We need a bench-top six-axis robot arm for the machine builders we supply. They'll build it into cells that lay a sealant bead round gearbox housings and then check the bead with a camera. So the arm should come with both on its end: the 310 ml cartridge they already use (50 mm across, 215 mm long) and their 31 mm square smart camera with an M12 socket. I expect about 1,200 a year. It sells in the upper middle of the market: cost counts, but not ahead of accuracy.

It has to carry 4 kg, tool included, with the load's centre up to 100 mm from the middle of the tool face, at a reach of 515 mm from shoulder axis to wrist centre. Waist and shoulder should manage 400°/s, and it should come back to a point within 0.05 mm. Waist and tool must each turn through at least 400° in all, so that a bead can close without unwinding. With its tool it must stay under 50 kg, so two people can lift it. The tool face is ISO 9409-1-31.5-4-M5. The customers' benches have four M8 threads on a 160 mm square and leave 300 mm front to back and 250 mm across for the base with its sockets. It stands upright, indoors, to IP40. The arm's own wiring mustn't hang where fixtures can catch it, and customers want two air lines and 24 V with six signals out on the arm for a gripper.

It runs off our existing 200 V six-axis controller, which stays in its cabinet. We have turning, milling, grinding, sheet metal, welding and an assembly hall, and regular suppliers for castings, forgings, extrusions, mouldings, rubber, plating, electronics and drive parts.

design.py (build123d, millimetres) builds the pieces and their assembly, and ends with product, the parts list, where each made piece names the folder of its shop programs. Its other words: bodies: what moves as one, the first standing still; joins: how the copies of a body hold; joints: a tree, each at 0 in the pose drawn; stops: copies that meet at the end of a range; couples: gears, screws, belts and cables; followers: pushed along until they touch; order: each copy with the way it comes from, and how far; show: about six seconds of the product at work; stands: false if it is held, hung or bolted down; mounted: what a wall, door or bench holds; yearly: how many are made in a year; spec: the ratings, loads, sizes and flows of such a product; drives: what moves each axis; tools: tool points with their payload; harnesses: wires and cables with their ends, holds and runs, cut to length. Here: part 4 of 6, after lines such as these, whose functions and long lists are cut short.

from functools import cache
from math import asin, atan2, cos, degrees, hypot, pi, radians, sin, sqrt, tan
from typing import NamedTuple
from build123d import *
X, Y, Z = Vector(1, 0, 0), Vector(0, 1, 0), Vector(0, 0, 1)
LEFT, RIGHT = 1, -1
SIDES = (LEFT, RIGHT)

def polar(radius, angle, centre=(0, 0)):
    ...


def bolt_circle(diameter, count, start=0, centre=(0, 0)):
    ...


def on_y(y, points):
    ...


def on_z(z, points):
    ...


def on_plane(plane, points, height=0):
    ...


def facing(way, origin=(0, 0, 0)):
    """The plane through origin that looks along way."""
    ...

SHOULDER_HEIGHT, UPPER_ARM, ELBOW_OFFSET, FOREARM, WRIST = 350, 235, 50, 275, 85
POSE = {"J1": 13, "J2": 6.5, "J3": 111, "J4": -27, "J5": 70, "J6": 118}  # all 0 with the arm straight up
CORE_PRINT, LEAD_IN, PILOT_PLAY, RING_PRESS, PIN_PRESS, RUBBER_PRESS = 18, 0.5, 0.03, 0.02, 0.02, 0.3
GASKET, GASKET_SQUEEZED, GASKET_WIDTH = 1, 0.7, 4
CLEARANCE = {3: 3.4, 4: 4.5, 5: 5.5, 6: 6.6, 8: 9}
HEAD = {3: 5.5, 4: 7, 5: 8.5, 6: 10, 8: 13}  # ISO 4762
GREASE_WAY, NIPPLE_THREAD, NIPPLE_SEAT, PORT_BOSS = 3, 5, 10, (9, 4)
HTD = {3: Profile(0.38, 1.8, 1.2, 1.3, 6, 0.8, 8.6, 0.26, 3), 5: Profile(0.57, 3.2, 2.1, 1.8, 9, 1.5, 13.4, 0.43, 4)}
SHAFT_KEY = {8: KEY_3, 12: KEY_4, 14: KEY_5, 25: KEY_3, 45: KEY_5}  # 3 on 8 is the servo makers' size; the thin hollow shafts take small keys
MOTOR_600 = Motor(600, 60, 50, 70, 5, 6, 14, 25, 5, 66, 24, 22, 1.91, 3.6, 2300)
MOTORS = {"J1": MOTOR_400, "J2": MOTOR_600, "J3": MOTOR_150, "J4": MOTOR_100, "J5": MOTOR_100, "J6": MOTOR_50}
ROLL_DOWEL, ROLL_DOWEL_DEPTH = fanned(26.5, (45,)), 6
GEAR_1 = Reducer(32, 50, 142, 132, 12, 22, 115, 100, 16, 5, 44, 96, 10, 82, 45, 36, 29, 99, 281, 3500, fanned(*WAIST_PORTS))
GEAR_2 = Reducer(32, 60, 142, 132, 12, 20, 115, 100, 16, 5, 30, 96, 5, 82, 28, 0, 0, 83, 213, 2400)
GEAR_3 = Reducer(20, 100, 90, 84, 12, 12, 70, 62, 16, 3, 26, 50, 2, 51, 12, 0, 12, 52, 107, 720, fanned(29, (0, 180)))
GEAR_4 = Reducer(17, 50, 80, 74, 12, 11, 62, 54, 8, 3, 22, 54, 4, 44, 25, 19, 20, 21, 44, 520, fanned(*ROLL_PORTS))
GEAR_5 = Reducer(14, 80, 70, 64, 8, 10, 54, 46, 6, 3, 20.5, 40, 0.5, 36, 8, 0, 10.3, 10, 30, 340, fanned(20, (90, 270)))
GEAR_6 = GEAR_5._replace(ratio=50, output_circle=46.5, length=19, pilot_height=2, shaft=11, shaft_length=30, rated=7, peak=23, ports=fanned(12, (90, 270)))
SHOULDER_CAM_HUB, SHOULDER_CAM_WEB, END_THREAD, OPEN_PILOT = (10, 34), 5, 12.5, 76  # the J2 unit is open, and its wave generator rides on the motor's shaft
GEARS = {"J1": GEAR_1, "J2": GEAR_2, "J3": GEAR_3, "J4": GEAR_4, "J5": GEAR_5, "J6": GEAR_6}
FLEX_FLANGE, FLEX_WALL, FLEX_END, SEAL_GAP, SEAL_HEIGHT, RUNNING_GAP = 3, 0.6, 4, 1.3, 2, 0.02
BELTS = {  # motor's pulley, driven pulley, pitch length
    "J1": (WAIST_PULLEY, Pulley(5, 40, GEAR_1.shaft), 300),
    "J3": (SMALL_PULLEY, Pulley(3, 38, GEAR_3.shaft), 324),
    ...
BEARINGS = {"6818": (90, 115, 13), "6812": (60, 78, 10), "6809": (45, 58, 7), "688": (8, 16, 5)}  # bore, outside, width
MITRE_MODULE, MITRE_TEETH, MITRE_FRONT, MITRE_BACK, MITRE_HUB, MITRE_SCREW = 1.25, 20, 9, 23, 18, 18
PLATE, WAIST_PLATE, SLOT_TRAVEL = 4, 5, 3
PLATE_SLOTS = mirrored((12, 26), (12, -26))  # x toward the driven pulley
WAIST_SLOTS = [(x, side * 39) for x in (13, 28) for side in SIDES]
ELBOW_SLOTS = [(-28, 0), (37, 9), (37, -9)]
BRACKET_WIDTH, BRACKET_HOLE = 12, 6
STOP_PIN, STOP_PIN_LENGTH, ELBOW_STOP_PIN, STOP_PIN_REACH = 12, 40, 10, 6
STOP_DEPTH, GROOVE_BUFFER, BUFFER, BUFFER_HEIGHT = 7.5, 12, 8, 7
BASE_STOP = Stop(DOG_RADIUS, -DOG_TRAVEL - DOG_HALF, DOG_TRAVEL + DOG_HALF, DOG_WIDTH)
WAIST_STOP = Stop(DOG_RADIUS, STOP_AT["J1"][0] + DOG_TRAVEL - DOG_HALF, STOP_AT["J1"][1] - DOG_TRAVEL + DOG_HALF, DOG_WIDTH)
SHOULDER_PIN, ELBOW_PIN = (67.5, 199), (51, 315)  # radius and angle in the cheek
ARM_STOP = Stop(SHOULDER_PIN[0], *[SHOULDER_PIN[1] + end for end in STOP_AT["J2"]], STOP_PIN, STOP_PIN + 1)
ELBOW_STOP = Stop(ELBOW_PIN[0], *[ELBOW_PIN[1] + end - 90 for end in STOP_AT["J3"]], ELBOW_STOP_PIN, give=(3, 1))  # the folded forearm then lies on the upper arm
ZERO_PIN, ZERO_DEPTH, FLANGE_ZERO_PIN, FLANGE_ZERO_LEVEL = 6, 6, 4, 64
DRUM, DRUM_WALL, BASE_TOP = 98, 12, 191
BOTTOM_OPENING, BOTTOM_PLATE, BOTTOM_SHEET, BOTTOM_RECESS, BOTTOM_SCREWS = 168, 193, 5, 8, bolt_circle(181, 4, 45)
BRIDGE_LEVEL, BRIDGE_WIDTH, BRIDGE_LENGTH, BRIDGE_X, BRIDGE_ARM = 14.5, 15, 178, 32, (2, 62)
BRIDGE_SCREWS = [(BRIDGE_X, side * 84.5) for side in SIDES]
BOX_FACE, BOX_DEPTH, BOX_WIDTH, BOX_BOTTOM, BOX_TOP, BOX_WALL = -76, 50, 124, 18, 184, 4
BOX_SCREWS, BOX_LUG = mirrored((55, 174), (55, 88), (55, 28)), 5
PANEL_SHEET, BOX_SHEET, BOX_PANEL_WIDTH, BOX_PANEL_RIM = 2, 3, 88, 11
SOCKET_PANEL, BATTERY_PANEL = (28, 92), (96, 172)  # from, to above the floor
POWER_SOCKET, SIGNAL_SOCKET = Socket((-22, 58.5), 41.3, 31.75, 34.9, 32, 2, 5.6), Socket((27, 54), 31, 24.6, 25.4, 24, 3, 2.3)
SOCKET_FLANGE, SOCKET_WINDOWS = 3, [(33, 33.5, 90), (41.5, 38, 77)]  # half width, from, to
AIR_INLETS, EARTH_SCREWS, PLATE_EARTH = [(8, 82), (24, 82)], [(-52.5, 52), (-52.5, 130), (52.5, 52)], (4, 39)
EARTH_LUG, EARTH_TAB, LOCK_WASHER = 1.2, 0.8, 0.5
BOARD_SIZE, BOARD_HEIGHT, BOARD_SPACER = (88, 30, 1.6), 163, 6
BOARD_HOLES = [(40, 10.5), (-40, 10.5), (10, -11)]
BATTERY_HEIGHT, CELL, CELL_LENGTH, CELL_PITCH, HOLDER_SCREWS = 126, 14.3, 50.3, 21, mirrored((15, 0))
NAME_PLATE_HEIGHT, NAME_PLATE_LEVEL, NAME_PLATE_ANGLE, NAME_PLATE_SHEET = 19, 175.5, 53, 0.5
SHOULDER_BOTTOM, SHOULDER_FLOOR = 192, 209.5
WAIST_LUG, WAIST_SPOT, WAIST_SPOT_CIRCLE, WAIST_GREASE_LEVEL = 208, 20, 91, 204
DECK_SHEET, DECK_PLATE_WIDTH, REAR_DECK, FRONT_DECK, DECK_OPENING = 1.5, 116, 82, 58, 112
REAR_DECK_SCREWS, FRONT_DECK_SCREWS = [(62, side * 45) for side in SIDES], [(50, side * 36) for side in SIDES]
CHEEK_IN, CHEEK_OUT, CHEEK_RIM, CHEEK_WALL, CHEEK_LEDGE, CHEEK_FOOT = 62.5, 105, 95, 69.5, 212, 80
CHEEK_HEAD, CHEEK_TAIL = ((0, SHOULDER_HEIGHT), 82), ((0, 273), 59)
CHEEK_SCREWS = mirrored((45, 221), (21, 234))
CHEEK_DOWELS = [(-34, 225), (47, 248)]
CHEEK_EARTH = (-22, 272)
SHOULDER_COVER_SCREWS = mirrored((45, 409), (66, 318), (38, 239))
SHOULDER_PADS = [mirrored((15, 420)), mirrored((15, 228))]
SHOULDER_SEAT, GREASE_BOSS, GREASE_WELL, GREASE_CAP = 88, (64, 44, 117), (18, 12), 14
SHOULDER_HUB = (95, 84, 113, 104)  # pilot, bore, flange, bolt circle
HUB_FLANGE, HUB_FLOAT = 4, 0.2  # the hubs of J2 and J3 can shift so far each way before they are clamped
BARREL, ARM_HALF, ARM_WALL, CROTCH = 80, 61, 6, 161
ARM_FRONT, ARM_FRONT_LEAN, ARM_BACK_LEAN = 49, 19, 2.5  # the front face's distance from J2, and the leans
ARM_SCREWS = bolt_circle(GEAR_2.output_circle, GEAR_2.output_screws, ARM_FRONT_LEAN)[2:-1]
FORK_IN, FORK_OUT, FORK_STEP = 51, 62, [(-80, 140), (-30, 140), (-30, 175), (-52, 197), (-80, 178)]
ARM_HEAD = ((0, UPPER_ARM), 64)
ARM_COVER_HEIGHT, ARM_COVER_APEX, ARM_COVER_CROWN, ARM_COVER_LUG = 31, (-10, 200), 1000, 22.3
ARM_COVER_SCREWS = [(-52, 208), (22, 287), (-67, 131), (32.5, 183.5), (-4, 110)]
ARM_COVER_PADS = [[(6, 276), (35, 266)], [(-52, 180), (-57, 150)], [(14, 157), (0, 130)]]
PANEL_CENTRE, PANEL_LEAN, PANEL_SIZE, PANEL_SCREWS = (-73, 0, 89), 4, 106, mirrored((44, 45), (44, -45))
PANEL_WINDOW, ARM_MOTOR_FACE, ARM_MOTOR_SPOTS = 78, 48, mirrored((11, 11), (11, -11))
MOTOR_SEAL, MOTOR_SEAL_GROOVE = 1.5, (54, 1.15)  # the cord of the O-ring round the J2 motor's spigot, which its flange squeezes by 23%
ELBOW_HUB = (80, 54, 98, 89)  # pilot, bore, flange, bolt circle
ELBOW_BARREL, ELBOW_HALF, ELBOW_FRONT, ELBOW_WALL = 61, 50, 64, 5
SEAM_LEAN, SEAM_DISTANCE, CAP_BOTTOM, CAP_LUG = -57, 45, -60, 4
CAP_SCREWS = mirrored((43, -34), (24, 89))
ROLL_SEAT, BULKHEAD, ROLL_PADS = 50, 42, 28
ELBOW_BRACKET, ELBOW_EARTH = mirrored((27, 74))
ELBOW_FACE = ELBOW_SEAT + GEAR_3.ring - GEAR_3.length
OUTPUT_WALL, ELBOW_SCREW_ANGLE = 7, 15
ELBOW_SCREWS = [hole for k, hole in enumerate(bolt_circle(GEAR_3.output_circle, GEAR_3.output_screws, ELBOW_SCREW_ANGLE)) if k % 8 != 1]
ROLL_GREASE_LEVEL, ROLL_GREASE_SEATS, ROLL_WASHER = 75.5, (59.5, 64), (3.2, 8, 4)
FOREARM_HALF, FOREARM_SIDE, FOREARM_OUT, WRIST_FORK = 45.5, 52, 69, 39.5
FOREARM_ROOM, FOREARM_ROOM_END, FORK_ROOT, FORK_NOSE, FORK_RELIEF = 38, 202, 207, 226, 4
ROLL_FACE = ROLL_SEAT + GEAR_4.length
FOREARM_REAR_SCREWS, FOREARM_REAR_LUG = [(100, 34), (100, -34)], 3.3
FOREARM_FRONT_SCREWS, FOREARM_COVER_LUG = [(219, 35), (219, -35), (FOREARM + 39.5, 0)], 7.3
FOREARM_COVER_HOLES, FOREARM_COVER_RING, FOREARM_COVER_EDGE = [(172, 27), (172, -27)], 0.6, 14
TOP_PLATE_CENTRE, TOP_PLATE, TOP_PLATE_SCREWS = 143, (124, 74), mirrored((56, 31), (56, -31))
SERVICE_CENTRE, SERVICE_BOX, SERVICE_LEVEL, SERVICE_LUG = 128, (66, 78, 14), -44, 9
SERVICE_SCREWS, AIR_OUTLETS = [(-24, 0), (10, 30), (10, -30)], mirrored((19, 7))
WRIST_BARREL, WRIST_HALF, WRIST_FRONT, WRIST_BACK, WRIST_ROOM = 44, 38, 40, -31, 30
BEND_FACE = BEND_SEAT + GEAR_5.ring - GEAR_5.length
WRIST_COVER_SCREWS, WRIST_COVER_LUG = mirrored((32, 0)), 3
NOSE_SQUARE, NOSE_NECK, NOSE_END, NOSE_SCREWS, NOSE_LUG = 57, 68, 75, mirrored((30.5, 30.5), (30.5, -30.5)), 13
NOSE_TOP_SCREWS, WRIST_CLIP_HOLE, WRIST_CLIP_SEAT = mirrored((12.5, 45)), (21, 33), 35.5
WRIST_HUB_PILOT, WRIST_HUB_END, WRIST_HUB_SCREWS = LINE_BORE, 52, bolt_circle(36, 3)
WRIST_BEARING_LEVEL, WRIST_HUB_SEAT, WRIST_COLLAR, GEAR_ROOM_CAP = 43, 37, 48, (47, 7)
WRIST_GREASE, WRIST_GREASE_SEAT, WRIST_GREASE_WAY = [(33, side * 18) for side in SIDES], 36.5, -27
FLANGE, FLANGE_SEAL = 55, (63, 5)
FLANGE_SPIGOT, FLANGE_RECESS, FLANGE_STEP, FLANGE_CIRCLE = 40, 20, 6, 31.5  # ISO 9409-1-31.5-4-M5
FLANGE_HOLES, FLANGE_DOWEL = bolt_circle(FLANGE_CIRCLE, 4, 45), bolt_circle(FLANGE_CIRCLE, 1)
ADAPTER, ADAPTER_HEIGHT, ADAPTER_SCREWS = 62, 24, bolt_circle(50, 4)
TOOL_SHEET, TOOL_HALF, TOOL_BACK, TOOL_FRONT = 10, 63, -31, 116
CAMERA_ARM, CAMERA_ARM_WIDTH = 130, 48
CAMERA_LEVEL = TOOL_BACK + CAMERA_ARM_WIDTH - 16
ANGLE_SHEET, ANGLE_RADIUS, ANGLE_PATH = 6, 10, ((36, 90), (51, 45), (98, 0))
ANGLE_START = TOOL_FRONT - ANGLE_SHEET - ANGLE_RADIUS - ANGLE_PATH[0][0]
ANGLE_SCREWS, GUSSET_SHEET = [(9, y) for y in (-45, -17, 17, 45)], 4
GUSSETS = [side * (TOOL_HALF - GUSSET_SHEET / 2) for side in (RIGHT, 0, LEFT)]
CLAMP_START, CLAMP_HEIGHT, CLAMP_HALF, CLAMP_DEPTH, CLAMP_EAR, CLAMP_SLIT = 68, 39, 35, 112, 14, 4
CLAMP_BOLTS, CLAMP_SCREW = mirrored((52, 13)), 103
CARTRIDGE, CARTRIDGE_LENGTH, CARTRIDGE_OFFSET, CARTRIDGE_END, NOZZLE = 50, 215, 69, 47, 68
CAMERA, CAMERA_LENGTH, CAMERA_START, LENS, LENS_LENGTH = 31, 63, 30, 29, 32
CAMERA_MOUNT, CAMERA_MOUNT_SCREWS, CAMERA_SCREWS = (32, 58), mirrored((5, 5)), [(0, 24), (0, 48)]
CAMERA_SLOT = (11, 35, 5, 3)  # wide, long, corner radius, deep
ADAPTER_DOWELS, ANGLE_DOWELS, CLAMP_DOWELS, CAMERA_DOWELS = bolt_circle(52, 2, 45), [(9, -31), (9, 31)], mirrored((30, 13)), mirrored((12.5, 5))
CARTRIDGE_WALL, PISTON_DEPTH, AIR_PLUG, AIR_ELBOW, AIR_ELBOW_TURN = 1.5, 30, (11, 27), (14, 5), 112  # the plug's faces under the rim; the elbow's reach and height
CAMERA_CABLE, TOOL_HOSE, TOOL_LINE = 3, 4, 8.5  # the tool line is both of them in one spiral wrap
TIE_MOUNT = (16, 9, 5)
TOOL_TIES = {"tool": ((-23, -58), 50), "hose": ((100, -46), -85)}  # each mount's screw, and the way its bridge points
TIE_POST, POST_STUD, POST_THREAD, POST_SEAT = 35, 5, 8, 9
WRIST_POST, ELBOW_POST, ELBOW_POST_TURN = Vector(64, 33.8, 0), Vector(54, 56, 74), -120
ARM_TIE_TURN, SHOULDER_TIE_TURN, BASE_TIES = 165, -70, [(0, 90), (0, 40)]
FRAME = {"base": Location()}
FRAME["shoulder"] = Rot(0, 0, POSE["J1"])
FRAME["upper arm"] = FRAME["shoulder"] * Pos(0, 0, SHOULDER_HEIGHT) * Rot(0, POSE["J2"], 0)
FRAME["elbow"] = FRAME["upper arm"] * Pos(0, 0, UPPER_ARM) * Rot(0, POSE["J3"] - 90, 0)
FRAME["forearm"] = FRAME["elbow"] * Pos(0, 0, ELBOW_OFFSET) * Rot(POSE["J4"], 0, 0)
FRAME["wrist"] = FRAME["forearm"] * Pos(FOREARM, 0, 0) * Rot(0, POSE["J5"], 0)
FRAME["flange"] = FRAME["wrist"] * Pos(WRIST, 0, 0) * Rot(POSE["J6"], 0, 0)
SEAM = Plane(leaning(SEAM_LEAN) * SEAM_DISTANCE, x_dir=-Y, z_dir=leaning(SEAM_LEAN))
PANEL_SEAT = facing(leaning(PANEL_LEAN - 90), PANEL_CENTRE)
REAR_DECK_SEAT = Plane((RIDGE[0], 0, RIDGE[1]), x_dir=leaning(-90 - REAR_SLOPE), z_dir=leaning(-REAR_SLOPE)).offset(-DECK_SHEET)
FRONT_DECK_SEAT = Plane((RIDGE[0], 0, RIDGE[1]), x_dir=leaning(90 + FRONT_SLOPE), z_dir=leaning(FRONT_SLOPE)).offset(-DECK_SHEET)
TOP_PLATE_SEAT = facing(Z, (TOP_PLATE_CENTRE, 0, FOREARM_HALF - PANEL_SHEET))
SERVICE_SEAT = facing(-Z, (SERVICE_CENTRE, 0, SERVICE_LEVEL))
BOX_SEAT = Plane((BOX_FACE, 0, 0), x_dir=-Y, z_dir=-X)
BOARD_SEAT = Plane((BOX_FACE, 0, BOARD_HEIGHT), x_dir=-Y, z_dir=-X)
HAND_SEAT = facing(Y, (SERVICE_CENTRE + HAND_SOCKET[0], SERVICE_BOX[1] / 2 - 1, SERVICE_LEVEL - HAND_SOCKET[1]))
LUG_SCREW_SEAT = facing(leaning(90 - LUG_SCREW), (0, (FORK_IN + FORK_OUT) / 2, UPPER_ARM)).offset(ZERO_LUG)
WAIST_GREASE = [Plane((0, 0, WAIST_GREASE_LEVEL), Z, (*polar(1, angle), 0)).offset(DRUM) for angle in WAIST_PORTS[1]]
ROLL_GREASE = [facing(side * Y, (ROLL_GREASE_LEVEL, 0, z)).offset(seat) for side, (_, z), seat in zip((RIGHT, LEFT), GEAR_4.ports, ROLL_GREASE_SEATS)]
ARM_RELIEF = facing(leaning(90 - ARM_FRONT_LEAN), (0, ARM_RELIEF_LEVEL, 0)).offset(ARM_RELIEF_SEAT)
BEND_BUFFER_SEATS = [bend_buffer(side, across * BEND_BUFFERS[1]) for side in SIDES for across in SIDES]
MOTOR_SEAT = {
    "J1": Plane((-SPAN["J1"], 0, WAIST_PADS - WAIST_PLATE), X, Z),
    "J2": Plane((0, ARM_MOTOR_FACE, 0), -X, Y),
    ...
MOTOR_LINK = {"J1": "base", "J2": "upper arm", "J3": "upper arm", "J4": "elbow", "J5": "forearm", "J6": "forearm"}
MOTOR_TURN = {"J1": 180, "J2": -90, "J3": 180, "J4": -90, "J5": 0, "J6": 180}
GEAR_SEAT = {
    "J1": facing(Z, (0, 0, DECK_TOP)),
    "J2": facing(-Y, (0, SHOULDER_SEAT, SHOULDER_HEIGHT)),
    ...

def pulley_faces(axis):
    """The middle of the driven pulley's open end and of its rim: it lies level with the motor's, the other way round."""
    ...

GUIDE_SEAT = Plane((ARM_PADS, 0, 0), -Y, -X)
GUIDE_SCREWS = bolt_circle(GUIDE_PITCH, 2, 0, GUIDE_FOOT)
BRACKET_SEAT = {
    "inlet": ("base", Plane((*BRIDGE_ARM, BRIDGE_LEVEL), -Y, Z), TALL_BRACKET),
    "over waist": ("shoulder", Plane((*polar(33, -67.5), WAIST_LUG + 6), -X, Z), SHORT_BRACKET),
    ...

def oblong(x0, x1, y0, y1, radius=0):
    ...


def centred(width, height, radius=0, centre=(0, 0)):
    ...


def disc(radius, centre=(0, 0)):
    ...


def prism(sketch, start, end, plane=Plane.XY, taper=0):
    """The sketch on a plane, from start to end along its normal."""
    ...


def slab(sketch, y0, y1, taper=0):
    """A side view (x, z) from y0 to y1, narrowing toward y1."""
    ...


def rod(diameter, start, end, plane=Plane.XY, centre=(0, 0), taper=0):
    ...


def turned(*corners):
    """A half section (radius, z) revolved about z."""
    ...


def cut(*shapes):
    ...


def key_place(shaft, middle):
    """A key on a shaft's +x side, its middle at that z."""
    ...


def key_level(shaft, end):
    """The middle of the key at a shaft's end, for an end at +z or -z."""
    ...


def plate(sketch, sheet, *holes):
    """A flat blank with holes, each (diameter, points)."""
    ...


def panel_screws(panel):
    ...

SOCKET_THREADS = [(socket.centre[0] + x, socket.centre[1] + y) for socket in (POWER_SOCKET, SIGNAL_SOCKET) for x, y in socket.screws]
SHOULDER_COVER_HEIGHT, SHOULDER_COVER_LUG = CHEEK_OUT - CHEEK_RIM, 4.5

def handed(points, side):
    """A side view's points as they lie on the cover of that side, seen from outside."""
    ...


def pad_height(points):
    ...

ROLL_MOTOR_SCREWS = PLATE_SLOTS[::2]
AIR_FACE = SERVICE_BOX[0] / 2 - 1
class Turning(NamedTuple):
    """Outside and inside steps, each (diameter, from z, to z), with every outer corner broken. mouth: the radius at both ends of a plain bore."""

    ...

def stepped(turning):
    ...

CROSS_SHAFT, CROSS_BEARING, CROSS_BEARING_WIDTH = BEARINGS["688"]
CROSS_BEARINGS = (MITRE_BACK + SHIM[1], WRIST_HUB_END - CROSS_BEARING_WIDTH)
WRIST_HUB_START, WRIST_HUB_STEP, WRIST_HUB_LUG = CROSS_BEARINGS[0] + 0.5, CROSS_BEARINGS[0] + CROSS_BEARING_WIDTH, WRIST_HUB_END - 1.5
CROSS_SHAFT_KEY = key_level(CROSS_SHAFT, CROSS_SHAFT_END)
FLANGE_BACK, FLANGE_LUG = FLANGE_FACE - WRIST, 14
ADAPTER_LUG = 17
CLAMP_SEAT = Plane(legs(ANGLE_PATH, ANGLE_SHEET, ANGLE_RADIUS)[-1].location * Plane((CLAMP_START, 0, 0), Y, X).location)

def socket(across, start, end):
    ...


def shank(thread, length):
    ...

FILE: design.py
@cache
def make_cartridge():
    """A 310 ml cartridge with a lip round its open back; its shoulder is on z = 0."""
    radius = CARTRIDGE / 2
    bore, piston = radius - CARTRIDGE_WALL, PISTON_DEPTH - CARTRIDGE_LENGTH
    back = [(0, piston), (bore, piston), (bore, -CARTRIDGE_LENGTH)]
    lip = [(radius + 0.8, -CARTRIDGE_LENGTH), (radius + 0.8, 10 - CARTRIDGE_LENGTH), (radius, 11 - CARTRIDGE_LENGTH)]
    return turned(*back, *lip, (radius, 0, 3), (13, 0), (13, 12), (9.5, 15), (2.5, NOZZLE), (1, NOZZLE), (7, 15), (7, 0), (0, 0))


@cache
def make_cartridge_air_plug():
    """Its nut swells a rubber ring between two discs, and air goes through its stem to the piston. The cartridge's rim is on z = 0"""
    (top, bottom), (reach, height), bore = AIR_PLUG, AIR_ELBOW, CARTRIDGE - 2 * CARTRIDGE_WALL
    with BuildPart() as part:
        add(stepped(Turning([(bore - 2, -bottom, 2 - bottom), (bore + RUBBER_PRESS, 2 - bottom, -top - 2), (bore - 2, -top - 2, -top), (8, -top, height + 4.5)])))
        add([socket(HEAD[8], -top, 6 - top), rod(7.5, 0, reach, Plane.YZ, (0, height))])
        cut(rod(2, -bottom, height), rod(TOOL_HOSE, -1.5, reach, Plane.YZ, (0, height)))
    return part.part


@cache
def make_camera():
    """Smart camera looking along +z, with its lens, its M12 socket and a capped trigger socket."""
    with BuildPart() as part:
        add(prism(centred(CAMERA, CAMERA, 3), 0, CAMERA_LENGTH))
        end = CAMERA_LENGTH + LENS_LENGTH
        add(stepped(Turning([(LENS - 3, CAMERA_LENGTH - 1, end - 26), (LENS + 1, end - 26, end - 17), (LENS - 1, end - 17, end - 13), (LENS + 1, end - 13, end)])))
        add([rod(12, -8, 0), rod(7, -9, 0, centre=(-8.5, -8.5))])
        cut(rod(LENS - 5, end - 3, end))
        cut(*[slab(disc(1.5, (x, z + ADAPTER_HEIGHT - CAMERA_START)), CAMERA / 2, CAMERA / 2 - 7) for x, z in CAMERA_SCREWS])
    return part.part


@cache
def make_camera_plug():
    """An angled M12 plug; the cable leaves toward +y."""
    with BuildPart() as part:
        add(rod(14.5, -36, -1))
        fillet(part.edges().sort_by(Axis.Z)[0], 4)
        add(slab(disc(6.5, (0, -28)), 0, 32, 3))
        cut(rod(12, -8, 0))
    return part.part


@cache
def make_tie_mount():
    """A screwed saddle for a cable tie, its bridge toward +x."""
    length, width, height = TIE_MOUNT
    with BuildPart() as part:
        add(plate(oblong(-width / 2, length - width / 2, -width / 2, width / 2, 2), 2, (CLEARANCE[4], [(0, 0)])))
        add(prism(oblong(5, 10, -width / 2, width / 2), 0, height))
        cut(prism(oblong(4, 11, -2.5, 2.5), 2, height - 1.3))
    return part.part


@cache
def make_tie_post():
    return turned(*shank(4, POST_STUD), (0, 0)) + socket(HEAD[4], 0, TIE_POST) - rod(4, TIE_POST - POST_THREAD, TIE_POST)


# ================================================================ order of assembly: each copy's place, body and way in
# Every screw and set screw goes in with medium thread locker; the earth screws have serrated washers instead.
# Liquid locker cracks PC-ABS, so the screws of the elbow cap and the wrist cover go in dry, with a nylon patch on their threads.
# Reducers and the wrist hub are seated on flange sealant.
PLACES, BODIES, JOINS, ORDER = {}, {link: [] for link in FRAME}, [], []


def copies(piece, body, *spots):
    """Books copies of a piece on a body, at places in the product's frame, and gives their names."""
    known = PLACES.setdefault(piece, [])
    names = [f"{piece}-{len(known) + k + 1}" for k in range(len(spots))]
    known += [spot.location if isinstance(spot, Plane) else spot for spot in spots]
    BODIES.setdefault(body, []).extend(names)
    return names


def posed(link, plane=Plane.XY):
    return Plane(FRAME[link] * plane.location)


def shifted(plane, *moves):
    place = plane.location
    for move in moves:
        place = place * move
    return Plane(place)


def flipped(plane, height=0):
    return shifted(plane, Pos(0, 0, height), Rot(180, 0, 0))


def put(names, way, travel=60):
    return {"put": names, "from": way, "travel": travel}


def fit(piece, body, seat, side=1, travel=60):
    """One copy, brought in along its seat's normal."""
    return put(copies(piece, body, seat), seat.z_dir * side, travel)


def screw(piece, body, seat, points, lift=0, travel=30):
    """Screws whose heads bear lift above a plane."""
    return put(copies(piece, body, *[shifted(seat, Pos(x, y, lift)) for x, y in points]), seat.z_dir, travel)


def bench(name, *steps):
    return {"group": name, "steps": list(steps)}


def pressed(step, into, how="press"):
    JOINS.extend([name, into, how] for name in step["put"])
    return step


def locating_steps(size, seat, points, lift, into, body="flange"):
    """A round dowel locates; a diamond pin, its lands across the line of the two, only clocks."""
    (x0, y0), (x1, y1) = points
    diamond = shifted(seat, Pos(x1, y1, lift), Rot(0, 0, degrees(atan2(y1 - y0, x1 - x0))))
    return [pressed(step, into) for step in (screw(f"Dowel {size}", body, seat, [(x0, y0)], lift), fit(f"Diamond pin {size}", body, diamond, travel=30))]


def motor_seat(axis):
    return shifted(posed(MOTOR_LINK[axis], MOTOR_SEAT[axis]), Rot(0, 0, MOTOR_TURN[axis]))


def motor_unit(axis, link):
    seat = motor_seat(axis)
    return [name for part in ("stator", "brake", "encoder") for name in copies(f"{axis} {part}", link, seat)] + copies(f"{axis} rotor", f"{axis} rotor", seat)


def reducer_unit(axis, link, output, turn, shaft=None):
    """turn: how far the circular spline's holes stand turned from the flexspline's."""
    seat = posed(link, GEAR_SEAT[axis])
    names = copies(f"{axis} flexspline", link, seat) + copies(f"{axis} crossed roller bearing", link, seat)
    names += copies(f"{axis} lip seal", link, seat.offset(GEARS[axis].ring - SEAL_HEIGHT))
    names += copies(f"{axis} circular spline", output, shifted(seat, Rot(0, 0, turn)))
    return names + copies(f"{axis} wave generator", shaft or f"{axis} input", shifted(seat, Rot(0, 0, 180 - POSE[axis] - MOTOR_TURN[axis])) if shaft else seat)


def key_step(body, seat, shaft, middle):
    return fit(SHAFT_KEY[shaft].name, body, shifted(seat, key_place(shaft, middle)), travel=8)


def pulley_steps(piece, pulley, body, seat, side=1):
    size = HTD[pulley.pitch].screw
    screws = [fit(f"Set screw M{size}x{size}", body, shifted(seat, tip.location).offset(size), travel=20) for tip in pulley.screw_tips]
    return [fit(piece, body, seat, side, 30), *screws]


def motor_group(axis, link, plate_piece, sheet, pulley_piece):
    """Motor, plate and pulley, built on the bench. Where the pulley will face a wall, the belt is hung on it here."""
    motor, seat, rotor = MOTORS[axis], posed(link, MOTOR_SEAT[axis]), f"{axis} rotor"
    return bench(
        f"{axis} motor",
        {"put": motor_unit(axis, link)},
        fit(plate_piece, link, seat),
        screw(f"Cap screw M{motor.screw}x{motor.flange + sheet + 1}", link, flipped(seat), motor.holes, motor.flange, motor.length),
        key_step(rotor, motor_seat(axis), motor.shaft, key_level(motor.shaft, motor.shaft_length)),
        *pulley_steps(pulley_piece, BELTS[axis][0], rotor, motor_seat(axis).offset(motor.shoulder)),
        *([belt_step(axis, link)] if GEARS[axis].bore else []),
    )


def driven_pulley(axis, link, piece, body, key_side):
    rim = Plane(posed(link).from_local_coords(pulley_faces(axis)[1]), key_side, -posed(link, MOTOR_SEAT[axis]).z_dir)
    return pulley_steps(piece, BELTS[axis][1], body, rim, 1 if GEARS[axis].bore else -1)


def grease_steps(link, inlet, outlet):
    """A nipple, and the plug that is taken out while grease is pumped in."""
    return [fit("Flush nipple", link, inlet, travel=12), fit("Set screw M6x5", link, outlet, travel=12)]


def reducer_group(axis, link, output, turn):
    gear, seat = GEARS[axis], posed(link, GEAR_SEAT[axis])
    return bench(
        f"{axis} reducer",
        {"put": reducer_unit(axis, link, output, turn)},
        key_step(f"{axis} input", seat, gear.shaft, key_level(gear.shaft, -gear.shaft_length)),
        *driven_pulley(axis, link, f"{axis} reducer pulley", f"{axis} input", seat.x_dir),
        *([] if gear.bore else grease_steps(link, *[flipped(shifted(seat, Pos(*port)), -PORT_BOSS[1]) for port in gear.ports])),
    )


def belt_step(axis, link):
    seat = posed(link, MOTOR_SEAT[axis]).offset(MOTORS[axis].shoulder + HTD[BELTS[axis][0].pitch].width / 2)
    if GEARS[axis].bore:
        return fit(f"{axis} belt", link, seat, travel=20)
    return {"put": copies(f"{axis} belt", link, seat), "in_place": "threaded"}


def bearing_step(name, outer_body, inner_body, seat, ring, into, side=1):
    """Only the ring that is named is pressed, and the press bears on that ring; the other slides."""
    rings = {"outer": copies(f"Bearing {name} outer", outer_body, seat), "inner": copies(f"Bearing {name} inner", inner_body, seat)}
    JOINS.append([*rings[ring], into, "press"])
    return put(rings["outer"] + rings["inner"], seat.z_dir * side)


def bracket_steps(*names):
    steps = []
    for name in names:
        link, seat, bracket = BRACKET_SEAT[name]
        seat = posed(link, seat)
        steps.append(fit(f"{bracket.name} cable bracket", link, shifted(seat, Pos(-BRACKET_HOLE, 0, 0))))
        if link == "forearm":
            steps[-1] = {"put": steps[-1]["put"], "path": [seat.z_dir * 40, seat.x_dir * 100]}
        TIE_BRACKET[name] = steps[-1]["put"][0]
        steps.append(screw("Cap screw M4x8", link, seat, [(0, 0)], bracket.sheet))
    return steps


def buffer_step(link, face, points, casting):
    return pressed(screw("Large stop buffer", link, face, points, -STOP_DEPTH, 12), casting)


def earth_steps(link, seat, points, length=10, travel=30):
    """Over a ring lug on a face that is masked from the paint."""
    return [screw("Lock washer M4", link, seat, points, EARTH_LUG, travel), screw(f"Cap screw M4x{length}", link, seat, points, EARTH_LUG + LOCK_WASHER, travel)]


def panel_steps(panel):
    """Serrated washers bite through the paint, and bond the panel to the box."""
    return [screw("Lock washer M4", "base", box_back, panel_screws(panel), BOX_SHEET), screw("Button screw M4x8", "base", box_back, panel_screws(panel), BOX_SHEET + LOCK_WASHER)]


def cover_steps(gasket_piece, piece, link, seat, screw_piece, points, lug, gasket_seat=None):
    cover = seat.offset(GASKET_SQUEEZED)
    return [put(copies(gasket_piece, link, gasket_seat or seat), seat.z_dir), fit(piece, link, cover), screw(screw_piece, link, cover, points, lug, 60)]


TIE_BRACKET = {}
base, shoulder, arm, elbow, forearm, wrist, flange = map(posed, FRAME)

# J1: motor and belt through the rear window, slid in on their slots; the reducer's pulley dips into the slack belt from above.
# The motor is then drawn back with a spring balance and its screws are tightened. J4 is built likewise.
# These two belts go round the harness. To change them it is unplugged from the forearm backward; its small plugs pass the tubes one by one.
ORDER += [
    {"put": copies("Base", "base", base)},
    motor_group("J1", "base", "Waist motor plate", WAIST_PLATE, "Waist motor pulley"),
    put(["@J1 motor"], -X, 140),
    screw("Cap screw M5x12", "base", flipped(MOTOR_SEAT["J1"]), WAIST_SLOTS, travel=140),
    reducer_group("J1", "base", "shoulder", POSE["J1"]),
    put(["@J1 reducer"], Z, 100),
    screw("Cap screw M5x30", "base", GEAR_SEAT["J1"], GEAR_1.ring_holes, GEAR_1.ring, 50),
    buffer_step("base", base.offset(BASE_TOP), BASE_STOP.buffers, "Base-1"),
    fit("Stop dog", "J1 stop dog", base.offset(BASE_TOP - STOP_DEPTH)),
    bench("shoulder", {"put": copies("Shoulder", "shoulder", shoulder)}, buffer_step("shoulder", flipped(shoulder, SHOULDER_BOTTOM), WAIST_STOP.buffers, "Shoulder-1")),
    put(["@shoulder"], Z),
    *grease_steps("shoulder", *[posed("shoulder", seat) for seat in WAIST_GREASE]),
    screw("Cap screw M5x16", "shoulder", shoulder, GEAR_1.output_holes, WAIST_LUG, 240),
    pressed(fit("Waist cable tube", "shoulder", flipped(shoulder, SHOULDER_FLOOR), -1, 320), "Shoulder-1", "snap"),
    *bracket_steps("over waist"),
]

# J2: reducer into the left cheek, upper arm and motor from the right, then the right cheek
right_side, arm_right, arm_left = posed("shoulder", Plane.XZ), posed("upper arm", Plane.XZ), posed("upper arm", facing(Y))
shoulder_hub = posed("shoulder", facing(Y, (0, -CHEEK_WALL, SHOULDER_HEIGHT)))
guide = posed("upper arm", GUIDE_SEAT)
grease_point = posed("shoulder", facing(Y, (0, GREASE_BOSS[2] - GREASE_WELL[1], SHOULDER_HEIGHT)))
ORDER += [
    put(reducer_unit("J2", "shoulder", "upper arm", ARM_FRONT_LEAN - 180 / GEAR_2.output_screws - POSE["J2"], "J2 rotor"), right_side.z_dir, 200),
    screw("Cap screw M5x30", "shoulder", posed("shoulder", GEAR_SEAT["J2"]), GEAR_2.ring_holes, GEAR_2.ring),
    put(copies("Upper arm", "upper arm", arm), right_side.z_dir, 200),
    screw("Cap screw M5x20", "upper arm", arm_right, ARM_SCREWS, -ARM_MOTOR_FACE, 140),
    # The motor shuts the grease chamber with its oil seal and an O-ring; its four screws go in with thread sealant
    bench(
        "J2 motor",
        {"put": motor_unit("J2", "upper arm")},
        key_step("J2 rotor", motor_seat("J2"), MOTOR_600.shaft, key_level(MOTOR_600.shaft, MOTOR_600.shaft_length)),
        fit("Motor O-ring", "upper arm", motor_seat("J2").offset(MOTOR_SEAL_GROOVE[1] / 2), travel=30),
    ),
    put(["@J2 motor"], right_side.z_dir, 160),
    screw("Cap screw M5x16", "upper arm", arm_right, MOTOR_600.holes, MOTOR_600.flange - ARM_MOTOR_FACE, 140),
    # The end bolt goes in through the nipple's hole, and clamps the keyed hub to the motor's shaft
    screw("Cap screw M5x16", "J2 rotor", motor_seat("J2"), [(0, 0)], MOTOR_600.shaft_length + SHOULDER_CAM_WEB, 70),
    {"put": copies("Cable guide", "upper arm", guide), "path": [arm.x_dir * -38, arm.x_dir * -11 + arm.z_dir * -18, arm.z_dir * -22, arm.y_dir * -90]},
    screw("Cap screw M4x10", "upper arm", guide, GUIDE_SCREWS, PLATE),
    bearing_step("6818", "upper arm", "shoulder", arm_right.offset(ARM_HALF - BEARINGS["6818"][2]), "outer", "Upper arm-1"),
    *locating_steps("5x10", right_side, CHEEK_DOWELS, CHEEK_IN - 6, "Shoulder-1", "shoulder"),
    buffer_step("upper arm", arm_right.offset(ARM_HALF), ARM_STOP.buffers, "Upper arm-1"),
    bench(
        "right cheek",
        {"put": copies("Right cheek", "shoulder", right_side)},
        pressed(fit("Hardened dowel 12x40", "shoulder", shifted(right_side, Pos(*polar(*SHOULDER_PIN, CHEEK_HEAD[0]), ARM_HALF - STOP_PIN_REACH)), -1), "Right cheek-1"),
    ),
    put(["@right cheek"], right_side.z_dir),
    screw("Cap screw M6x16", "shoulder", right_side, CHEEK_SCREWS, CHEEK_WALL, 50),
    # The arm runs in the reducer's bearing, so its own ball bearing centres the hub, whose screws are tightened last; they hold 3 kN
    bench("shoulder hub", {"put": copies("Shoulder hub", "shoulder", shoulder_hub)}, pressed(fit("Shoulder cable tube", "shoulder", shoulder_hub, -1), "Shoulder hub-1", "snap")),
    put(["@shoulder hub"], right_side.z_dir),
    screw("Button screw M4x10", "shoulder", flipped(shoulder_hub), bolt_circle(SHOULDER_HUB[3], 6), HUB_FLANGE),
    *bracket_steps("cheek", "arm"),
    fit("Grease nipple", "shoulder", grease_point),
    pressed(fit("Grease cap", "shoulder", grease_point), "Grease nipple-1", "snap"),
    fit("Set screw M5x5", "upper arm", posed("upper arm", ARM_RELIEF), travel=20),
    fit("Cap screw M4x8", "upper arm", posed("upper arm", LUG_SCREW_SEAT), travel=20),
]

# J3: elbow into the fork, reducer from the right, bearing and hub from the left
elbow_left, elbow_hub = posed("elbow", facing(Y)), posed("upper arm", facing(-Y, (0, FORK_OUT, UPPER_ARM)))
elbow_motor = posed("upper arm", MOTOR_SEAT["J3"])
ORDER += [
    bench(
        "elbow",
        {"put": copies("Elbow", "elbow", elbow)},
        buffer_step("elbow", elbow_left.offset(ELBOW_HALF), handed(ELBOW_STOP.buffers, LEFT), "Elbow-1"),
        pressed(fit("Line bore cap", "elbow", elbow_left.offset(-ELBOW_FACE), -1, 20), "Elbow-1"),
    ),
    put(["@elbow"], arm.z_dir, 160),
    reducer_group("J3", "upper arm", "elbow", POSE["J3"] - 90 - ELBOW_SCREW_ANGLE + 180 / GEAR_3.output_screws),
    put(["@J3 reducer"], arm_right.z_dir),
    screw("Cap screw M3x20", "upper arm", flipped(posed("upper arm", GEAR_SEAT["J3"])), GEAR_3.ring_holes),
    screw("Cap screw M3x12", "elbow", elbow_left, handed(ELBOW_SCREWS, LEFT), OUTPUT_WALL - ELBOW_FACE, 130),
    bearing_step("6812", "elbow", "upper arm", elbow_left.offset(ELBOW_HALF - BEARINGS["6812"][2]), "outer", "Elbow-1"),
    pressed(screw("Dowel 10x18", "upper arm", arm_left, handed([polar(*ELBOW_PIN, ARM_HEAD[0])], LEFT), ELBOW_HALF - STOP_PIN_REACH), "Upper arm-1"),
    fit("Elbow hub", "upper arm", elbow_hub, -1),  # centred by its bearing, as at J2; its screws hold 2 kN
    screw("Button screw M4x10", "upper arm", flipped(elbow_hub), handed(bolt_circle(ELBOW_HUB[3], 4, 30), LEFT), HUB_FLANGE),
    motor_group("J3", "upper arm", "Elbow motor plate", PLATE, "Small pulley"),
    put(["@J3 motor"], elbow_motor.z_dir, 120),
    belt_step("J3", "upper arm"),
    screw("Cap screw M4x10", "upper arm", elbow_motor, ELBOW_SLOTS, PLATE),
    *bracket_steps("fork"),
]

# J4: motor through the cap's opening, reducer and forearm from the front
forearm_front = posed("forearm", Plane.YZ)
ORDER += [
    motor_group("J4", "elbow", "Small motor plate", PLATE, "Small pulley"),
    {"put": ["@J4 motor"], "path": [elbow.z_dir * 30, elbow.x_dir * -130]},
    screw("Cap screw M4x10", "elbow", flipped(posed("elbow", MOTOR_SEAT["J4"])), ROLL_MOTOR_SCREWS, travel=110),
    reducer_group("J4", "elbow", "forearm", POSE["J4"]),
    put(["@J4 reducer"], elbow.x_dir),
    screw("Cap screw M3x16", "elbow", posed("elbow", GEAR_SEAT["J4"]), GEAR_4.ring_holes, GEAR_4.ring),
    *bracket_steps("elbow"),
    bench(
        "forearm",
        {"put": copies("Forearm", "forearm", forearm)},
        pressed(fit("Dowel 5x10", "forearm", shifted(forearm_front, Pos(*ROLL_DOWEL[0], ROLL_FACE - ROLL_DOWEL_DEPTH)), -1, 30), "Forearm-1"),
        pressed(fit("Roll cable tube", "forearm", flipped(forearm_front, ROLL_FACE + OUTPUT_WALL)), "Forearm-1"),
    ),
    put(["@forearm"], elbow.x_dir),
    # Class 12.9 screws on hardened washers and a milled seat: at 3.3 kN each they hold 107 N m against the drive's 44, and the dowel keeps the zero
    {"put": screw("Thick washer M3", "forearm", forearm_front, GEAR_4.output_holes, ROLL_FACE + OUTPUT_WALL)["put"], "path": [forearm.x_dir * 60, forearm.z_dir * 100]},
    screw("Cap screw M3x16", "forearm", forearm_front, GEAR_4.output_holes, ROLL_FACE + OUTPUT_WALL + ROLL_WASHER[2], 260),
    *grease_steps("forearm", *[posed("forearm", seat) for seat in ROLL_GREASE]),
    *bracket_steps("forearm"),
    pressed(screw("Blanking plug", "forearm", forearm_front, GEAR_4.output_holes, FOREARM_ROOM_END + 1, 130), "Forearm-1"),
    *[pressed(fit("Stop buffer", "forearm", posed("forearm", seat).offset(-BUFFER_HEIGHT), travel=12), "Forearm-1") for seat in BEND_BUFFER_SEATS],
]

# J5 and J6: wrist into the fork, reducer from the right, hub and cross shaft from the left, J6 reducer from the front
wrist_left, wrist_front, tool_face = posed("wrist", facing(Y)), posed("wrist", Plane.YZ), posed("flange", Plane((0, 0, 0), Z, X))
cross_shaft = shifted(wrist_left, Rot(0, 0, 180 / MITRE_TEETH))


def mitre_steps(body, seat):
    """A keyed gear against a shim, which is chosen from the measured wrist to give the gear its mounting distance."""
    key = SHAFT_KEY[CROSS_SHAFT]
    grub = shifted(seat, key_place(CROSS_SHAFT, MITRE_SCREW)).offset(key.size + 4)
    return [fit("Gear shim", body, seat.offset(MITRE_BACK), -1), key_step(body, seat, CROSS_SHAFT, MITRE_SCREW), fit("Mitre gear", body, seat, -1), fit("Set screw M3x4", body, grub)]


ORDER += [
    bench("wrist", {"put": copies("Wrist", "wrist", wrist)}, pressed(fit("Line bore cap", "wrist", wrist_left.offset(-BEND_FACE), -1, 20), "Wrist-1")),
    put(["@wrist"], forearm.x_dir, 120),
    reducer_group("J5", "forearm", "wrist", POSE["J5"]),
    put(["@J5 reducer"], -wrist_left.z_dir),
    screw("Button screw M3x16", "forearm", flipped(posed("forearm", GEAR_SEAT["J5"])), GEAR_5.ring_holes),
    screw("Cap screw M3x10", "wrist", wrist_left, GEAR_5.output_holes, -WRIST_ROOM, 110),
    pressed(screw("Blanking plug", "wrist", wrist_left, GEAR_5.output_holes, WRIST_ROOM - 0.2, 40), "Wrist-1"),
    # A stepped drift presses the ball bearing to its depth in the plain bore; its inner ring floats between the spacer and the hub's collar
    fit("Wrist spacer", "wrist", wrist_left),
    bearing_step("6809", "forearm", "wrist", wrist_left.offset(WRIST_BEARING_LEVEL), "outer", "Forearm-1"),
    bench(
        "cross shaft",
        {"put": copies("Cross shaft", "J6 cross shaft", cross_shaft)},
        bearing_step("688", "wrist", "J6 cross shaft", wrist_left.offset(CROSS_BEARINGS[1]), "inner", "Cross shaft-1", -1),
        fit("Wrist hub", "wrist", wrist_left, -1),
        bearing_step("688", "wrist", "J6 cross shaft", wrist_left.offset(CROSS_BEARINGS[0]), "inner", "Cross shaft-1", -1),
        *mitre_steps("J6 cross shaft", cross_shaft),
        key_step("J6 cross shaft", cross_shaft, CROSS_SHAFT, CROSS_SHAFT_KEY),
    ),
    put(["@cross shaft"], wrist_left.z_dir),
    screw("Cap screw M3x20", "wrist", wrist_left, WRIST_HUB_SCREWS, WRIST_HUB_LUG),
    *driven_pulley("J6", "forearm", "Small pulley", "J6 cross shaft", cross_shaft.x_dir),
    bench("J6 reducer", {"put": reducer_unit("J6", "wrist", "flange", POSE["J6"] + 90)}, *mitre_steps("J6 input", wrist_front)),
    put(["@J6 reducer"], wrist.x_dir),
    screw("Cap screw M3x16", "wrist", wrist_front, GEAR_6.ring_holes, WRIST_FRONT + GEAR_6.ring),
    # The cap shuts the gear room, which shares its grease with the J6 reducer
    pressed(fit("Gear room cap", "wrist", wrist_front.offset(WRIST_BACK), -1, 20), "Wrist-1"),
    *grease_steps("wrist", *[posed("wrist", facing(-Z, point)) for point in on_z(-WRIST_GREASE_SEAT, WRIST_GREASE)]),
    fit("Wrist nose", "wrist", wrist_front),
    screw("Cap screw M3x20", "wrist", wrist_front, NOSE_SCREWS, WRIST_FRONT + NOSE_LUG),
    screw("Button screw M3x4", "wrist", wrist, [point[::-1] for point in NOSE_TOP_SCREWS], WRIST_HALF - 0.1, 12),
    pressed(fit("Flange seal", "wrist", wrist_front.offset(NOSE_END - FLANGE_SEAL[1])), "Wrist nose-1"),
    bench("tool flange", {"put": copies("Tool flange", "flange", tool_face)}, pressed(screw("Diamond pin 5x10", "flange", tool_face, FLANGE_DOWEL, -6), "Tool flange-1")),
    put(["@tool flange"], tool_face.z_dir),
    screw("Cap screw M3x20", "flange", tool_face, GEAR_6.output_holes, FLANGE_BACK + FLANGE_LUG, 40),
    pressed(fit("Flange bung", "flange", tool_face.offset(-FLANGE_STEP - 6)), "Tool flange-1"),
    pressed(fit("Zero hole plug", "wrist", posed("wrist", facing(-Y, (FLANGE_ZERO_LEVEL, 4 - NOSE_NECK / 2, 0))), travel=12), "Wrist nose-1"),
]
for axis in ("J5", "J6"):
    pads = posed("forearm", MOTOR_SEAT[axis])
    ORDER += [
        motor_group(axis, "forearm", "Small motor plate", PLATE, "Small pulley"),
        put([f"@{axis} motor"], pads.z_dir, 110),
        belt_step(axis, "forearm"),
        screw("Cap screw M4x10", "forearm", pads, PLATE_SLOTS, PLATE),
    ]

# Cable bridge and junction board. The harness is laid and earthed while the base is open below and behind. The box comes from the bench
# with its sockets wired, and stands beside the base while its earth lead is screwed on; its plugs are joined from below, before the bottom plate.
box_back = BOX_SEAT.offset(GASKET_SQUEEZED + BOX_DEPTH)
holder = flipped(shifted(box_back, Pos(0, BATTERY_HEIGHT)))
plate_earth, elbow_earth = flipped(shifted(box_back, Pos(*PLATE_EARTH), Rot(0, 0, 90))), posed("elbow", facing(-X, (ROLL_PADS, *ELBOW_EARTH)))
ORDER += [
    bench("cable bridge", {"put": copies("Cable bridge", "base", base.offset(BRIDGE_LEVEL - PLATE))}, *bracket_steps("inlet")),
    put(["@cable bridge"], -Z, 80),
    screw("Button screw M4x12", "base", flipped(base), BRIDGE_SCREWS, PLATE - BRIDGE_LEVEL),
    screw("Board spacer", "base", BOARD_SEAT, BOARD_HOLES),
    fit("Junction board", "base", BOARD_SEAT.offset(BOARD_SPACER)),
    screw("Cap screw M3x12", "base", BOARD_SEAT, BOARD_HOLES, BOARD_SPACER + BOARD_SIZE[2]),
]
WIRED_AFTER = ORDER[-1]["put"][0]

ORDER += [
    *earth_steps("shoulder", right_side.offset(CHEEK_WALL), [CHEEK_EARTH], 8),  # its tip stays inside the wall that the upper arm sweeps past
    *earth_steps("elbow", elbow_earth, [(0, 0)], travel=80),
    bench(
        "connector plate",
        {"put": copies("Connector plate", "base", box_back)},
        screw("Power socket", "base", box_back, [POWER_SOCKET.centre], BOX_SHEET),
        screw("Signal socket", "base", box_back, [SIGNAL_SOCKET.centre], BOX_SHEET),
        screw("Button screw M3x6", "base", box_back, SOCKET_THREADS, BOX_SHEET + SOCKET_FLANGE),
        screw("Air inlet", "base", box_back, AIR_INLETS, BOX_SHEET),
        screw("Union nut", "base", flipped(box_back), handed(AIR_INLETS, LEFT)),
        fit("Lock washer M4", "base", plate_earth),
        fit("Earth tab", "base", plate_earth.offset(LOCK_WASHER)),
        fit("Button screw M4x6", "base", plate_earth.offset(LOCK_WASHER + EARTH_TAB)),
    ),
    bench("base box", {"put": copies("Base box", "base", BOX_SEAT.offset(GASKET_SQUEEZED))}, put(["@connector plate"], -X), *panel_steps(SOCKET_PANEL)),
    fit("Box gasket", "base", BOX_SEAT),
    *earth_steps("base", BOX_SEAT, EARTH_SCREWS),
    put(["@base box"], -X),
    screw("Cap screw M4x12", "base", BOX_SEAT, BOX_SCREWS, GASKET_SQUEEZED + BOX_LUG, 60),
    fit("Bottom plate", "base", base.offset(BOTTOM_RECESS - BOTTOM_SHEET), -1),
    screw("Button screw M4x12", "base", flipped(base), BOTTOM_SCREWS, BOTTOM_SHEET - BOTTOM_RECESS),
    bench(
        "battery cover",
        {"put": copies("Battery cover", "base", box_back)},
        fit("Battery holder", "base", holder),
        screw("Button screw M3x6", "base", holder, HOLDER_SCREWS, 3),
        pressed(put(copies("Backup cell", "base", *[shifted(holder, Pos(-CELL_LENGTH / 2, side * CELL_PITCH / 2, 1.5 + CELL / 2), Rot(0, 90, 0)) for side in SIDES]), X), "Battery holder-1", "snap"),
    ),
    put(["@battery cover"], -X),
    *panel_steps(BATTERY_PANEL),
    pressed(put(copies("Name plate", "base", Rot(0, 0, -NAME_PLATE_ANGLE / 2) * facing(Y, (0, -DRUM - NAME_PLATE_SHEET, NAME_PLATE_LEVEL)).location), -Y), "Base-1", "glue"),
]

# Covers
for piece, deck, screws in (("Rear deck plate", REAR_DECK_SEAT, REAR_DECK_SCREWS), ("Front deck plate", FRONT_DECK_SEAT, FRONT_DECK_SCREWS)):
    deck = posed("shoulder", deck)
    ORDER += [{"put": copies(piece, "shoulder", deck), "path": [deck.z_dir * 3, deck.x_dir * 40, Vector(deck.x_dir.X, deck.x_dir.Y) * 140]}, screw("Button screw M4x8", "shoulder", deck, screws, DECK_SHEET)]
panel, seam, top_plate, service = posed("upper arm", PANEL_SEAT), posed("elbow", SEAM), posed("forearm", TOP_PLATE_SEAT), posed("forearm", SERVICE_SEAT)
wrist_back, air_face = posed("wrist", facing(-X, (WRIST_BACK, 0, 0))), shifted(service, Plane.YZ.offset(AIR_FACE).location)
ORDER += [
    *cover_steps("Shoulder gasket", "Shoulder cover", "shoulder", right_side.offset(CHEEK_RIM), "Cap screw M4x12", SHOULDER_COVER_SCREWS, SHOULDER_COVER_LUG),
    *cover_steps("Arm gasket", "Right arm cover", "upper arm", arm_right.offset(FORK_OUT), "Cap screw M4x30", ARM_COVER_SCREWS, ARM_COVER_LUG),
    *cover_steps("Arm gasket", "Left arm cover", "upper arm", arm_left.offset(FORK_OUT), "Cap screw M4x30", handed(ARM_COVER_SCREWS, LEFT), ARM_COVER_LUG, arm_right.offset(-FORK_OUT - GASKET)),
    fit("Back panel", "upper arm", panel),
    screw("Button screw M4x8", "upper arm", panel, PANEL_SCREWS, PANEL_SHEET),
    fit("Elbow cap", "elbow", seam),
    screw("Cap screw M3x10", "elbow", seam, CAP_SCREWS, CAP_LUG, 50),
    *[step for side in SIDES for step in cover_steps("Forearm gasket", "Forearm cover", "forearm", posed("forearm", facing(side * Y)).offset(FOREARM_SIDE), "Cap screw M3x14", FOREARM_FRONT_SCREWS, FOREARM_COVER_LUG)],
    *[screw("Cap screw M3x10", "forearm", posed("forearm", facing(side * Y)), FOREARM_REAR_SCREWS, FOREARM_SIDE + GASKET_SQUEEZED + FOREARM_REAR_LUG) for side in SIDES],
    # The hoses hang out of the forearm's floor, and are pushed into the outlets while the box is still in the hand
    bench(
        "service box",
        {"put": copies("Service box", "forearm", service)},
        fit("Hand socket", "forearm", posed("forearm", HAND_SEAT)),
        screw("Air outlet", "forearm", air_face, AIR_OUTLETS, travel=20),
    ),
    put(["@service box"], service.z_dir),
    screw("Cap screw M4x16", "forearm", service, SERVICE_SCREWS, SERVICE_LUG),
    fit("Forearm top plate", "forearm", top_plate),
    screw("Button screw M4x8", "forearm", top_plate, TOP_PLATE_SCREWS, PANEL_SHEET),
    fit("Wrist cover", "wrist", wrist_back),
    screw("Cap screw M3x8", "wrist", wrist_back, WRIST_COVER_SCREWS, WRIST_COVER_LUG),
]

# Tool
tool_plate = tool_face.offset(ADAPTER_HEIGHT)
angle_plate = shifted(tool_plate, Pos(ANGLE_START, 0, TOOL_SHEET))
clamp = shifted(angle_plate, CLAMP_SEAT.location)
clamp_front, clamp_back = shifted(clamp, Plane.XZ.offset(CLAMP_EAR).location), shifted(clamp, facing(Y).offset(ANGLE_SHEET).location)
cartridge = shifted(clamp, Pos(0, -CARTRIDGE_OFFSET, CARTRIDGE_END))
camera_mount = shifted(tool_plate, facing(-Y, (CAMERA_LEVEL, -CAMERA_ARM, 0)).location)
camera = shifted(tool_face, Pos(CAMERA_LEVEL, -CAMERA_ARM - TOOL_SHEET - CAMERA / 2, CAMERA_START))
air_plug = flipped(shifted(cartridge, Rot(0, 0, AIR_ELBOW_TURN)), -CARTRIDGE_LENGTH)
# Tie mounts for the tool line: on the tool plate, and down the left side to the base
left_cover = arm_left.offset(FORK_OUT + GASKET_SQUEEZED)
POSTS = {"wrist": posed("wrist", facing(Y, WRIST_POST)), "elbow": shifted(posed("elbow", facing(Y, ELBOW_POST)), Rot(0, 0, ELBOW_POST_TURN))}
TIE_SEAT = {
    **{name: ("flange", flipped(shifted(tool_plate, Pos(*point), Rot(0, 0, turn)))) for name, (point, turn) in TOOL_TIES.items()},
    **{link: (link, seat.offset(TIE_POST)) for link, seat in POSTS.items()},
    "arm": ("upper arm", shifted(left_cover, Pos(*handed(ARM_COVER_PADS[2], LEFT)[0], pad_height(ARM_COVER_PADS[2])), Rot(0, 0, ARM_TIE_TURN))),
    "shoulder": ("shoulder", shifted(posed("shoulder", facing(Y)), Pos(*handed(SHOULDER_PADS[1], LEFT)[0], CHEEK_OUT - 1), Rot(0, 0, SHOULDER_TIE_TURN))),
    **{f"base {k}": ("base", facing(Y, hole)) for k, hole in enumerate(on_y(DRUM, BASE_TIES), 1)},
}


def tie_mount_steps(link, seat):
    return [fit("Tie mount", link, seat, travel=15), screw("Button screw M4x6" if link == "upper arm" else "Button screw M4x8", link, seat, [(0, 0)], 2, 15)]


ORDER += [
    bench("tool adapter", {"put": copies("Tool adapter", "flange", tool_face)}, *locating_steps("5x10", tool_plate, ADAPTER_DOWELS, -5, "Tool adapter-1")),
    put(["@tool adapter"], tool_face.z_dir),
    screw("Cap screw M5x25", "flange", tool_face, FLANGE_HOLES, ADAPTER_LUG, 40),
    bench(
        "tool plate",
        {"put": copies("Tool plate", "flange", tool_plate)},
        *locating_steps("5x10", angle_plate, ANGLE_DOWELS, -5, "Tool plate-1"),
        *locating_steps("3x10", camera_mount, CAMERA_DOWELS, -5, "Tool plate-1"),
        *[step for name in TOOL_TIES for step in tie_mount_steps(*TIE_SEAT[name])],
    ),
    put(["@tool plate"], tool_plate.z_dir),
    screw("Cap screw M5x20", "flange", tool_plate, ADAPTER_SCREWS, TOOL_SHEET),
    # The gussets are stitch-welded by TIG
    bench(
        "angle plate",
        {"put": copies("Angle plate", "flange", angle_plate)},
        pressed(put(copies("Gusset", "flange", *[shifted(angle_plate, Pos(0, y + GUSSET_SHEET / 2, ANGLE_SHEET), Rot(90, 0, 0)) for y in GUSSETS]), -angle_plate.x_dir, 90), "Angle plate-1", "weld"),
    ),
    put(["@angle plate"], angle_plate.z_dir),
    screw("Cap screw M5x16", "flange", angle_plate, ANGLE_SCREWS, ANGLE_SHEET),
    *locating_steps("5x10", clamp_front, CLAMP_DOWELS, -CLAMP_EAR - 5, "Angle plate-1"),
    put(copies("Cartridge clamp", "flange", clamp), clamp_front.z_dir),
    screw("Washer M8", "flange", clamp_back, handed(CLAMP_BOLTS, LEFT)),
    screw("Cap screw M8x35", "flange", clamp_back, handed(CLAMP_BOLTS, LEFT), 2, 40),
    screw("Washer M8", "flange", clamp_front, CLAMP_BOLTS),
    screw("Nut M8", "flange", clamp_front, CLAMP_BOLTS, 2),
    # The nozzle is cut to length, so its tip is set on a gauge block before the clamp is tightened
    pressed(fit("Cartridge", "flange", cartridge, -1, 130), "Cartridge clamp-1", "clamp"),
    screw("Cap screw M6x50", "flange", shifted(clamp, Plane.YZ.location), [(-CLAMP_SCREW, CLAMP_HEIGHT / 2)], CLAMP_HALF - 8, 70),
    pressed(fit("Cartridge air plug", "flange", air_plug), "Cartridge-1"),
    fit("Camera mount", "flange", camera_mount),
    screw("Cap screw M4x16", "flange", camera_mount, CAMERA_MOUNT_SCREWS, TOOL_SHEET - 4.5),
    put(copies("Camera", "flange", camera), camera_mount.z_dir),
    screw("Cap screw M3x12", "flange", flipped(camera_mount), handed(CAMERA_SCREWS, LEFT), -CAMERA_SLOT[3]),
    fit("Camera plug", "flange", camera, -1),
]
ORDER += [fit("Tie post", link, seat, travel=15) for link, seat in POSTS.items()]
for link, seat in TIE_SEAT.values():
    if link != "flange":
        ORDER += tie_mount_steps(link, seat)

# Set screws close the covers' unused clip threads
ORDER.append(screw("Set screw M4x4", "shoulder", right_side, sum(SHOULDER_PADS, []), CHEEK_OUT + 1, 15))
for side, seat in ((LEFT, arm_left), (RIGHT, arm_right)):
    for points in ARM_COVER_PADS:
        unused = [point for point in points if side == RIGHT or point != ARM_COVER_PADS[2][0]]
        ORDER.append(screw("Set screw M4x4", "upper arm", seat, handed(unused, side), FORK_OUT + pad_height(points) + 0.3, 15))
    ORDER.append(screw("Set screw M4x4", "forearm", posed("forearm", facing(side * Y)), FOREARM_COVER_HOLES, FOREARM_OUT + FOREARM_COVER_RING, 15))


# ================================================================ wiring
# The controller stands in a cabinet of its own, with the six servo amplifiers, the brake outputs and the stop circuit.
#   Motor phases, 200 V: amplifier of each axis > Power socket > Power lead > plug pair in the base > Arm harness > the motor's 6-pole plug.
#     Rated 2.6 A at J1, 3.6 A at J2, 1.5 A at J3, 0.9 A at J4 and J5, 0.6 A at J6; peaks three times that.
#   Brakes, 24 V 0.3 A each: brake output of each axis > Signal socket > Signal lead > plug pair in the base > the motor's plug. Without current they hold.
#   Encoders, 5 V 0.5 A in all, fused at 1 A in the cabinet, one RS-485 pair each: Signal socket > Junction board > a screened cable of
#     twisted pairs > the encoder's 6-pole plug. The screens go through the board and a contact of their own to the cabinet's earth.
#   Encoder backup, 3.6 V 0.2 mA: two cells > a diode for each and a resistor on the Junction board.
#   Hand, 24 V 0.5 A, fused at 1 A, and six signals: the brakes' way to the Arm harness > plug pair in the forearm > Hand lead > Hand socket.
#   Earth: Power socket > a screw in the base casting. From a second screw a splice feeds each motor, the shoulder and the elbow;
#     from a third a lead goes to the connector plate.
#   The stop buttons of cabinet and pendant drop the amplifiers' contactor and the brake supply.
#   Camera, 48 V 0.15 A over Ethernet: the cell's switch > Tool line, outside the arm.
#   Sealant: the dispensing valve in the cabinet > the Tool line's hose > Cartridge air plug. 2 bar push the piston with 350 N; venting stops the bead.
# The Arm harness ends in plugs, ring lugs and push-in fittings only: nothing is soldered on the robot.
# Across the joints the fine-stranded wires lie loose and greased in a braid, so that each bends in a helix; the harness is renewed at an overhaul.
WIRE_SIZE, FINE_WIRE, EARTH_WIRE = {"J1": 22, "J2": 20, "J3": 24, "J4": 24, "J5": 24, "J6": 24}, "AWG28 flex PTFE", "AWG18 flex PTFE green-yellow"
PHASES, BRAKE_CORES = {"U": "red", "V": "white", "W": "black"}, {"B+": "yellow", "B-": "blue"}
ENCODER_PAIR = {"DP": "blue", "DN": "violet"}
HAND_CORES = {"HAND_24V": "red", "HAND_0V": "blue", **{f"HAND_{k}": colour for k, colour in enumerate(("white", "brown", "green", "yellow", "grey", "pink"), 1)}}
CAMERA_CORES = {"TD+": "yellow", "RD+": "white", "TD-": "orange", "RD-": "blue"}  # M12 D-coded, IEC 61076-2-101; the supply rides on the two pairs
ENCODER_CABLE = 2.6
HAND_CONTACT, ENCODER_CONTACT = 13, 23  # the first of each in the signal socket; the brakes have 1 to 12


def led(plane, *points):
    return [plane.from_local_coords(point) for point in points]


def tie(name, height, bundle, side=1, along=(0, 1, 0)):
    """A tie round a bracket's tongue; the bundle lies behind the tongue, or on the screw's side if side is -1."""
    link, seat, bracket = BRACKET_SEAT[name]
    seat, tongue = posed(link, seat), bracket.foot - BRACKET_HOLE + 1.5 * bracket.sheet
    at = seat.from_local_coords((tongue + side * (bundle + bracket.sheet) / 2, 0, height))
    return {"tie": TIE_BRACKET[name], "at": at, "along": seat.from_local_coords(along) - seat.origin}


def guide_tie(point, angle, beside=0):
    """A tie round the cable guide's neck or through one of its holes; the bundle lies on the guide's front, at this angle."""
    at = guide.from_local_coords((*polar(beside, angle + 90, point), -6.5))
    return {"tie": "Cable guide-1", "at": at, "along": guide.from_local_coords(polar(1, angle)) - guide.origin}


def socket_end(name, sizes):
    back = shifted(box_back, Pos(*sizes.centre, BOX_SHEET - 6))
    return {"on": name, "by": "solder", "at": back.origin, "out": X, "pins": {str(pin): cup for pin, cup in enumerate(on_plane(back, sizes.contacts), 1)}}


def plug_end(name, on_lead=False):
    """One half of the plug pair between the Arm harness and a socket's lead."""
    plug, link, seat, after = PLUG_PAIRS[name]
    seat, mate = posed(link, seat), f"Arm.{name}" if on_lead else f"{name.capitalize()} lead.plug"
    return {"by": plug, "body": link, "at": seat.origin, "out": -seat.z_dir if on_lead else seat.z_dir, "row": seat.x_dir, "mates": mate, "after": after}


def air_end(name, seat, **more):
    return {"on": name, "by": "fitting", "at": seat.offset(-12).origin, "out": -seat.z_dir, **more}


def ring_end(name, seat, point, out):
    return {"on": name, "by": "ring M4", "at": seat.from_local_coords(point), "out": out, "row": seat.z_dir}


hand_seat = posed("forearm", HAND_SEAT).offset(-7)
PLUG_PAIRS = {  # z points along the Arm harness
    "power": ("Micro-Fit 2x9", "base", Plane((-42, 36, 36), Z, X), "@base box"),
    "signal": ("DF11 2x10", "base", Plane((-36, 54, 33), Z, X), "@base box"),
    "hand": ("DF11 2x4", "forearm", Plane((101, 18, 22), X, -Y), "@service box"),
}
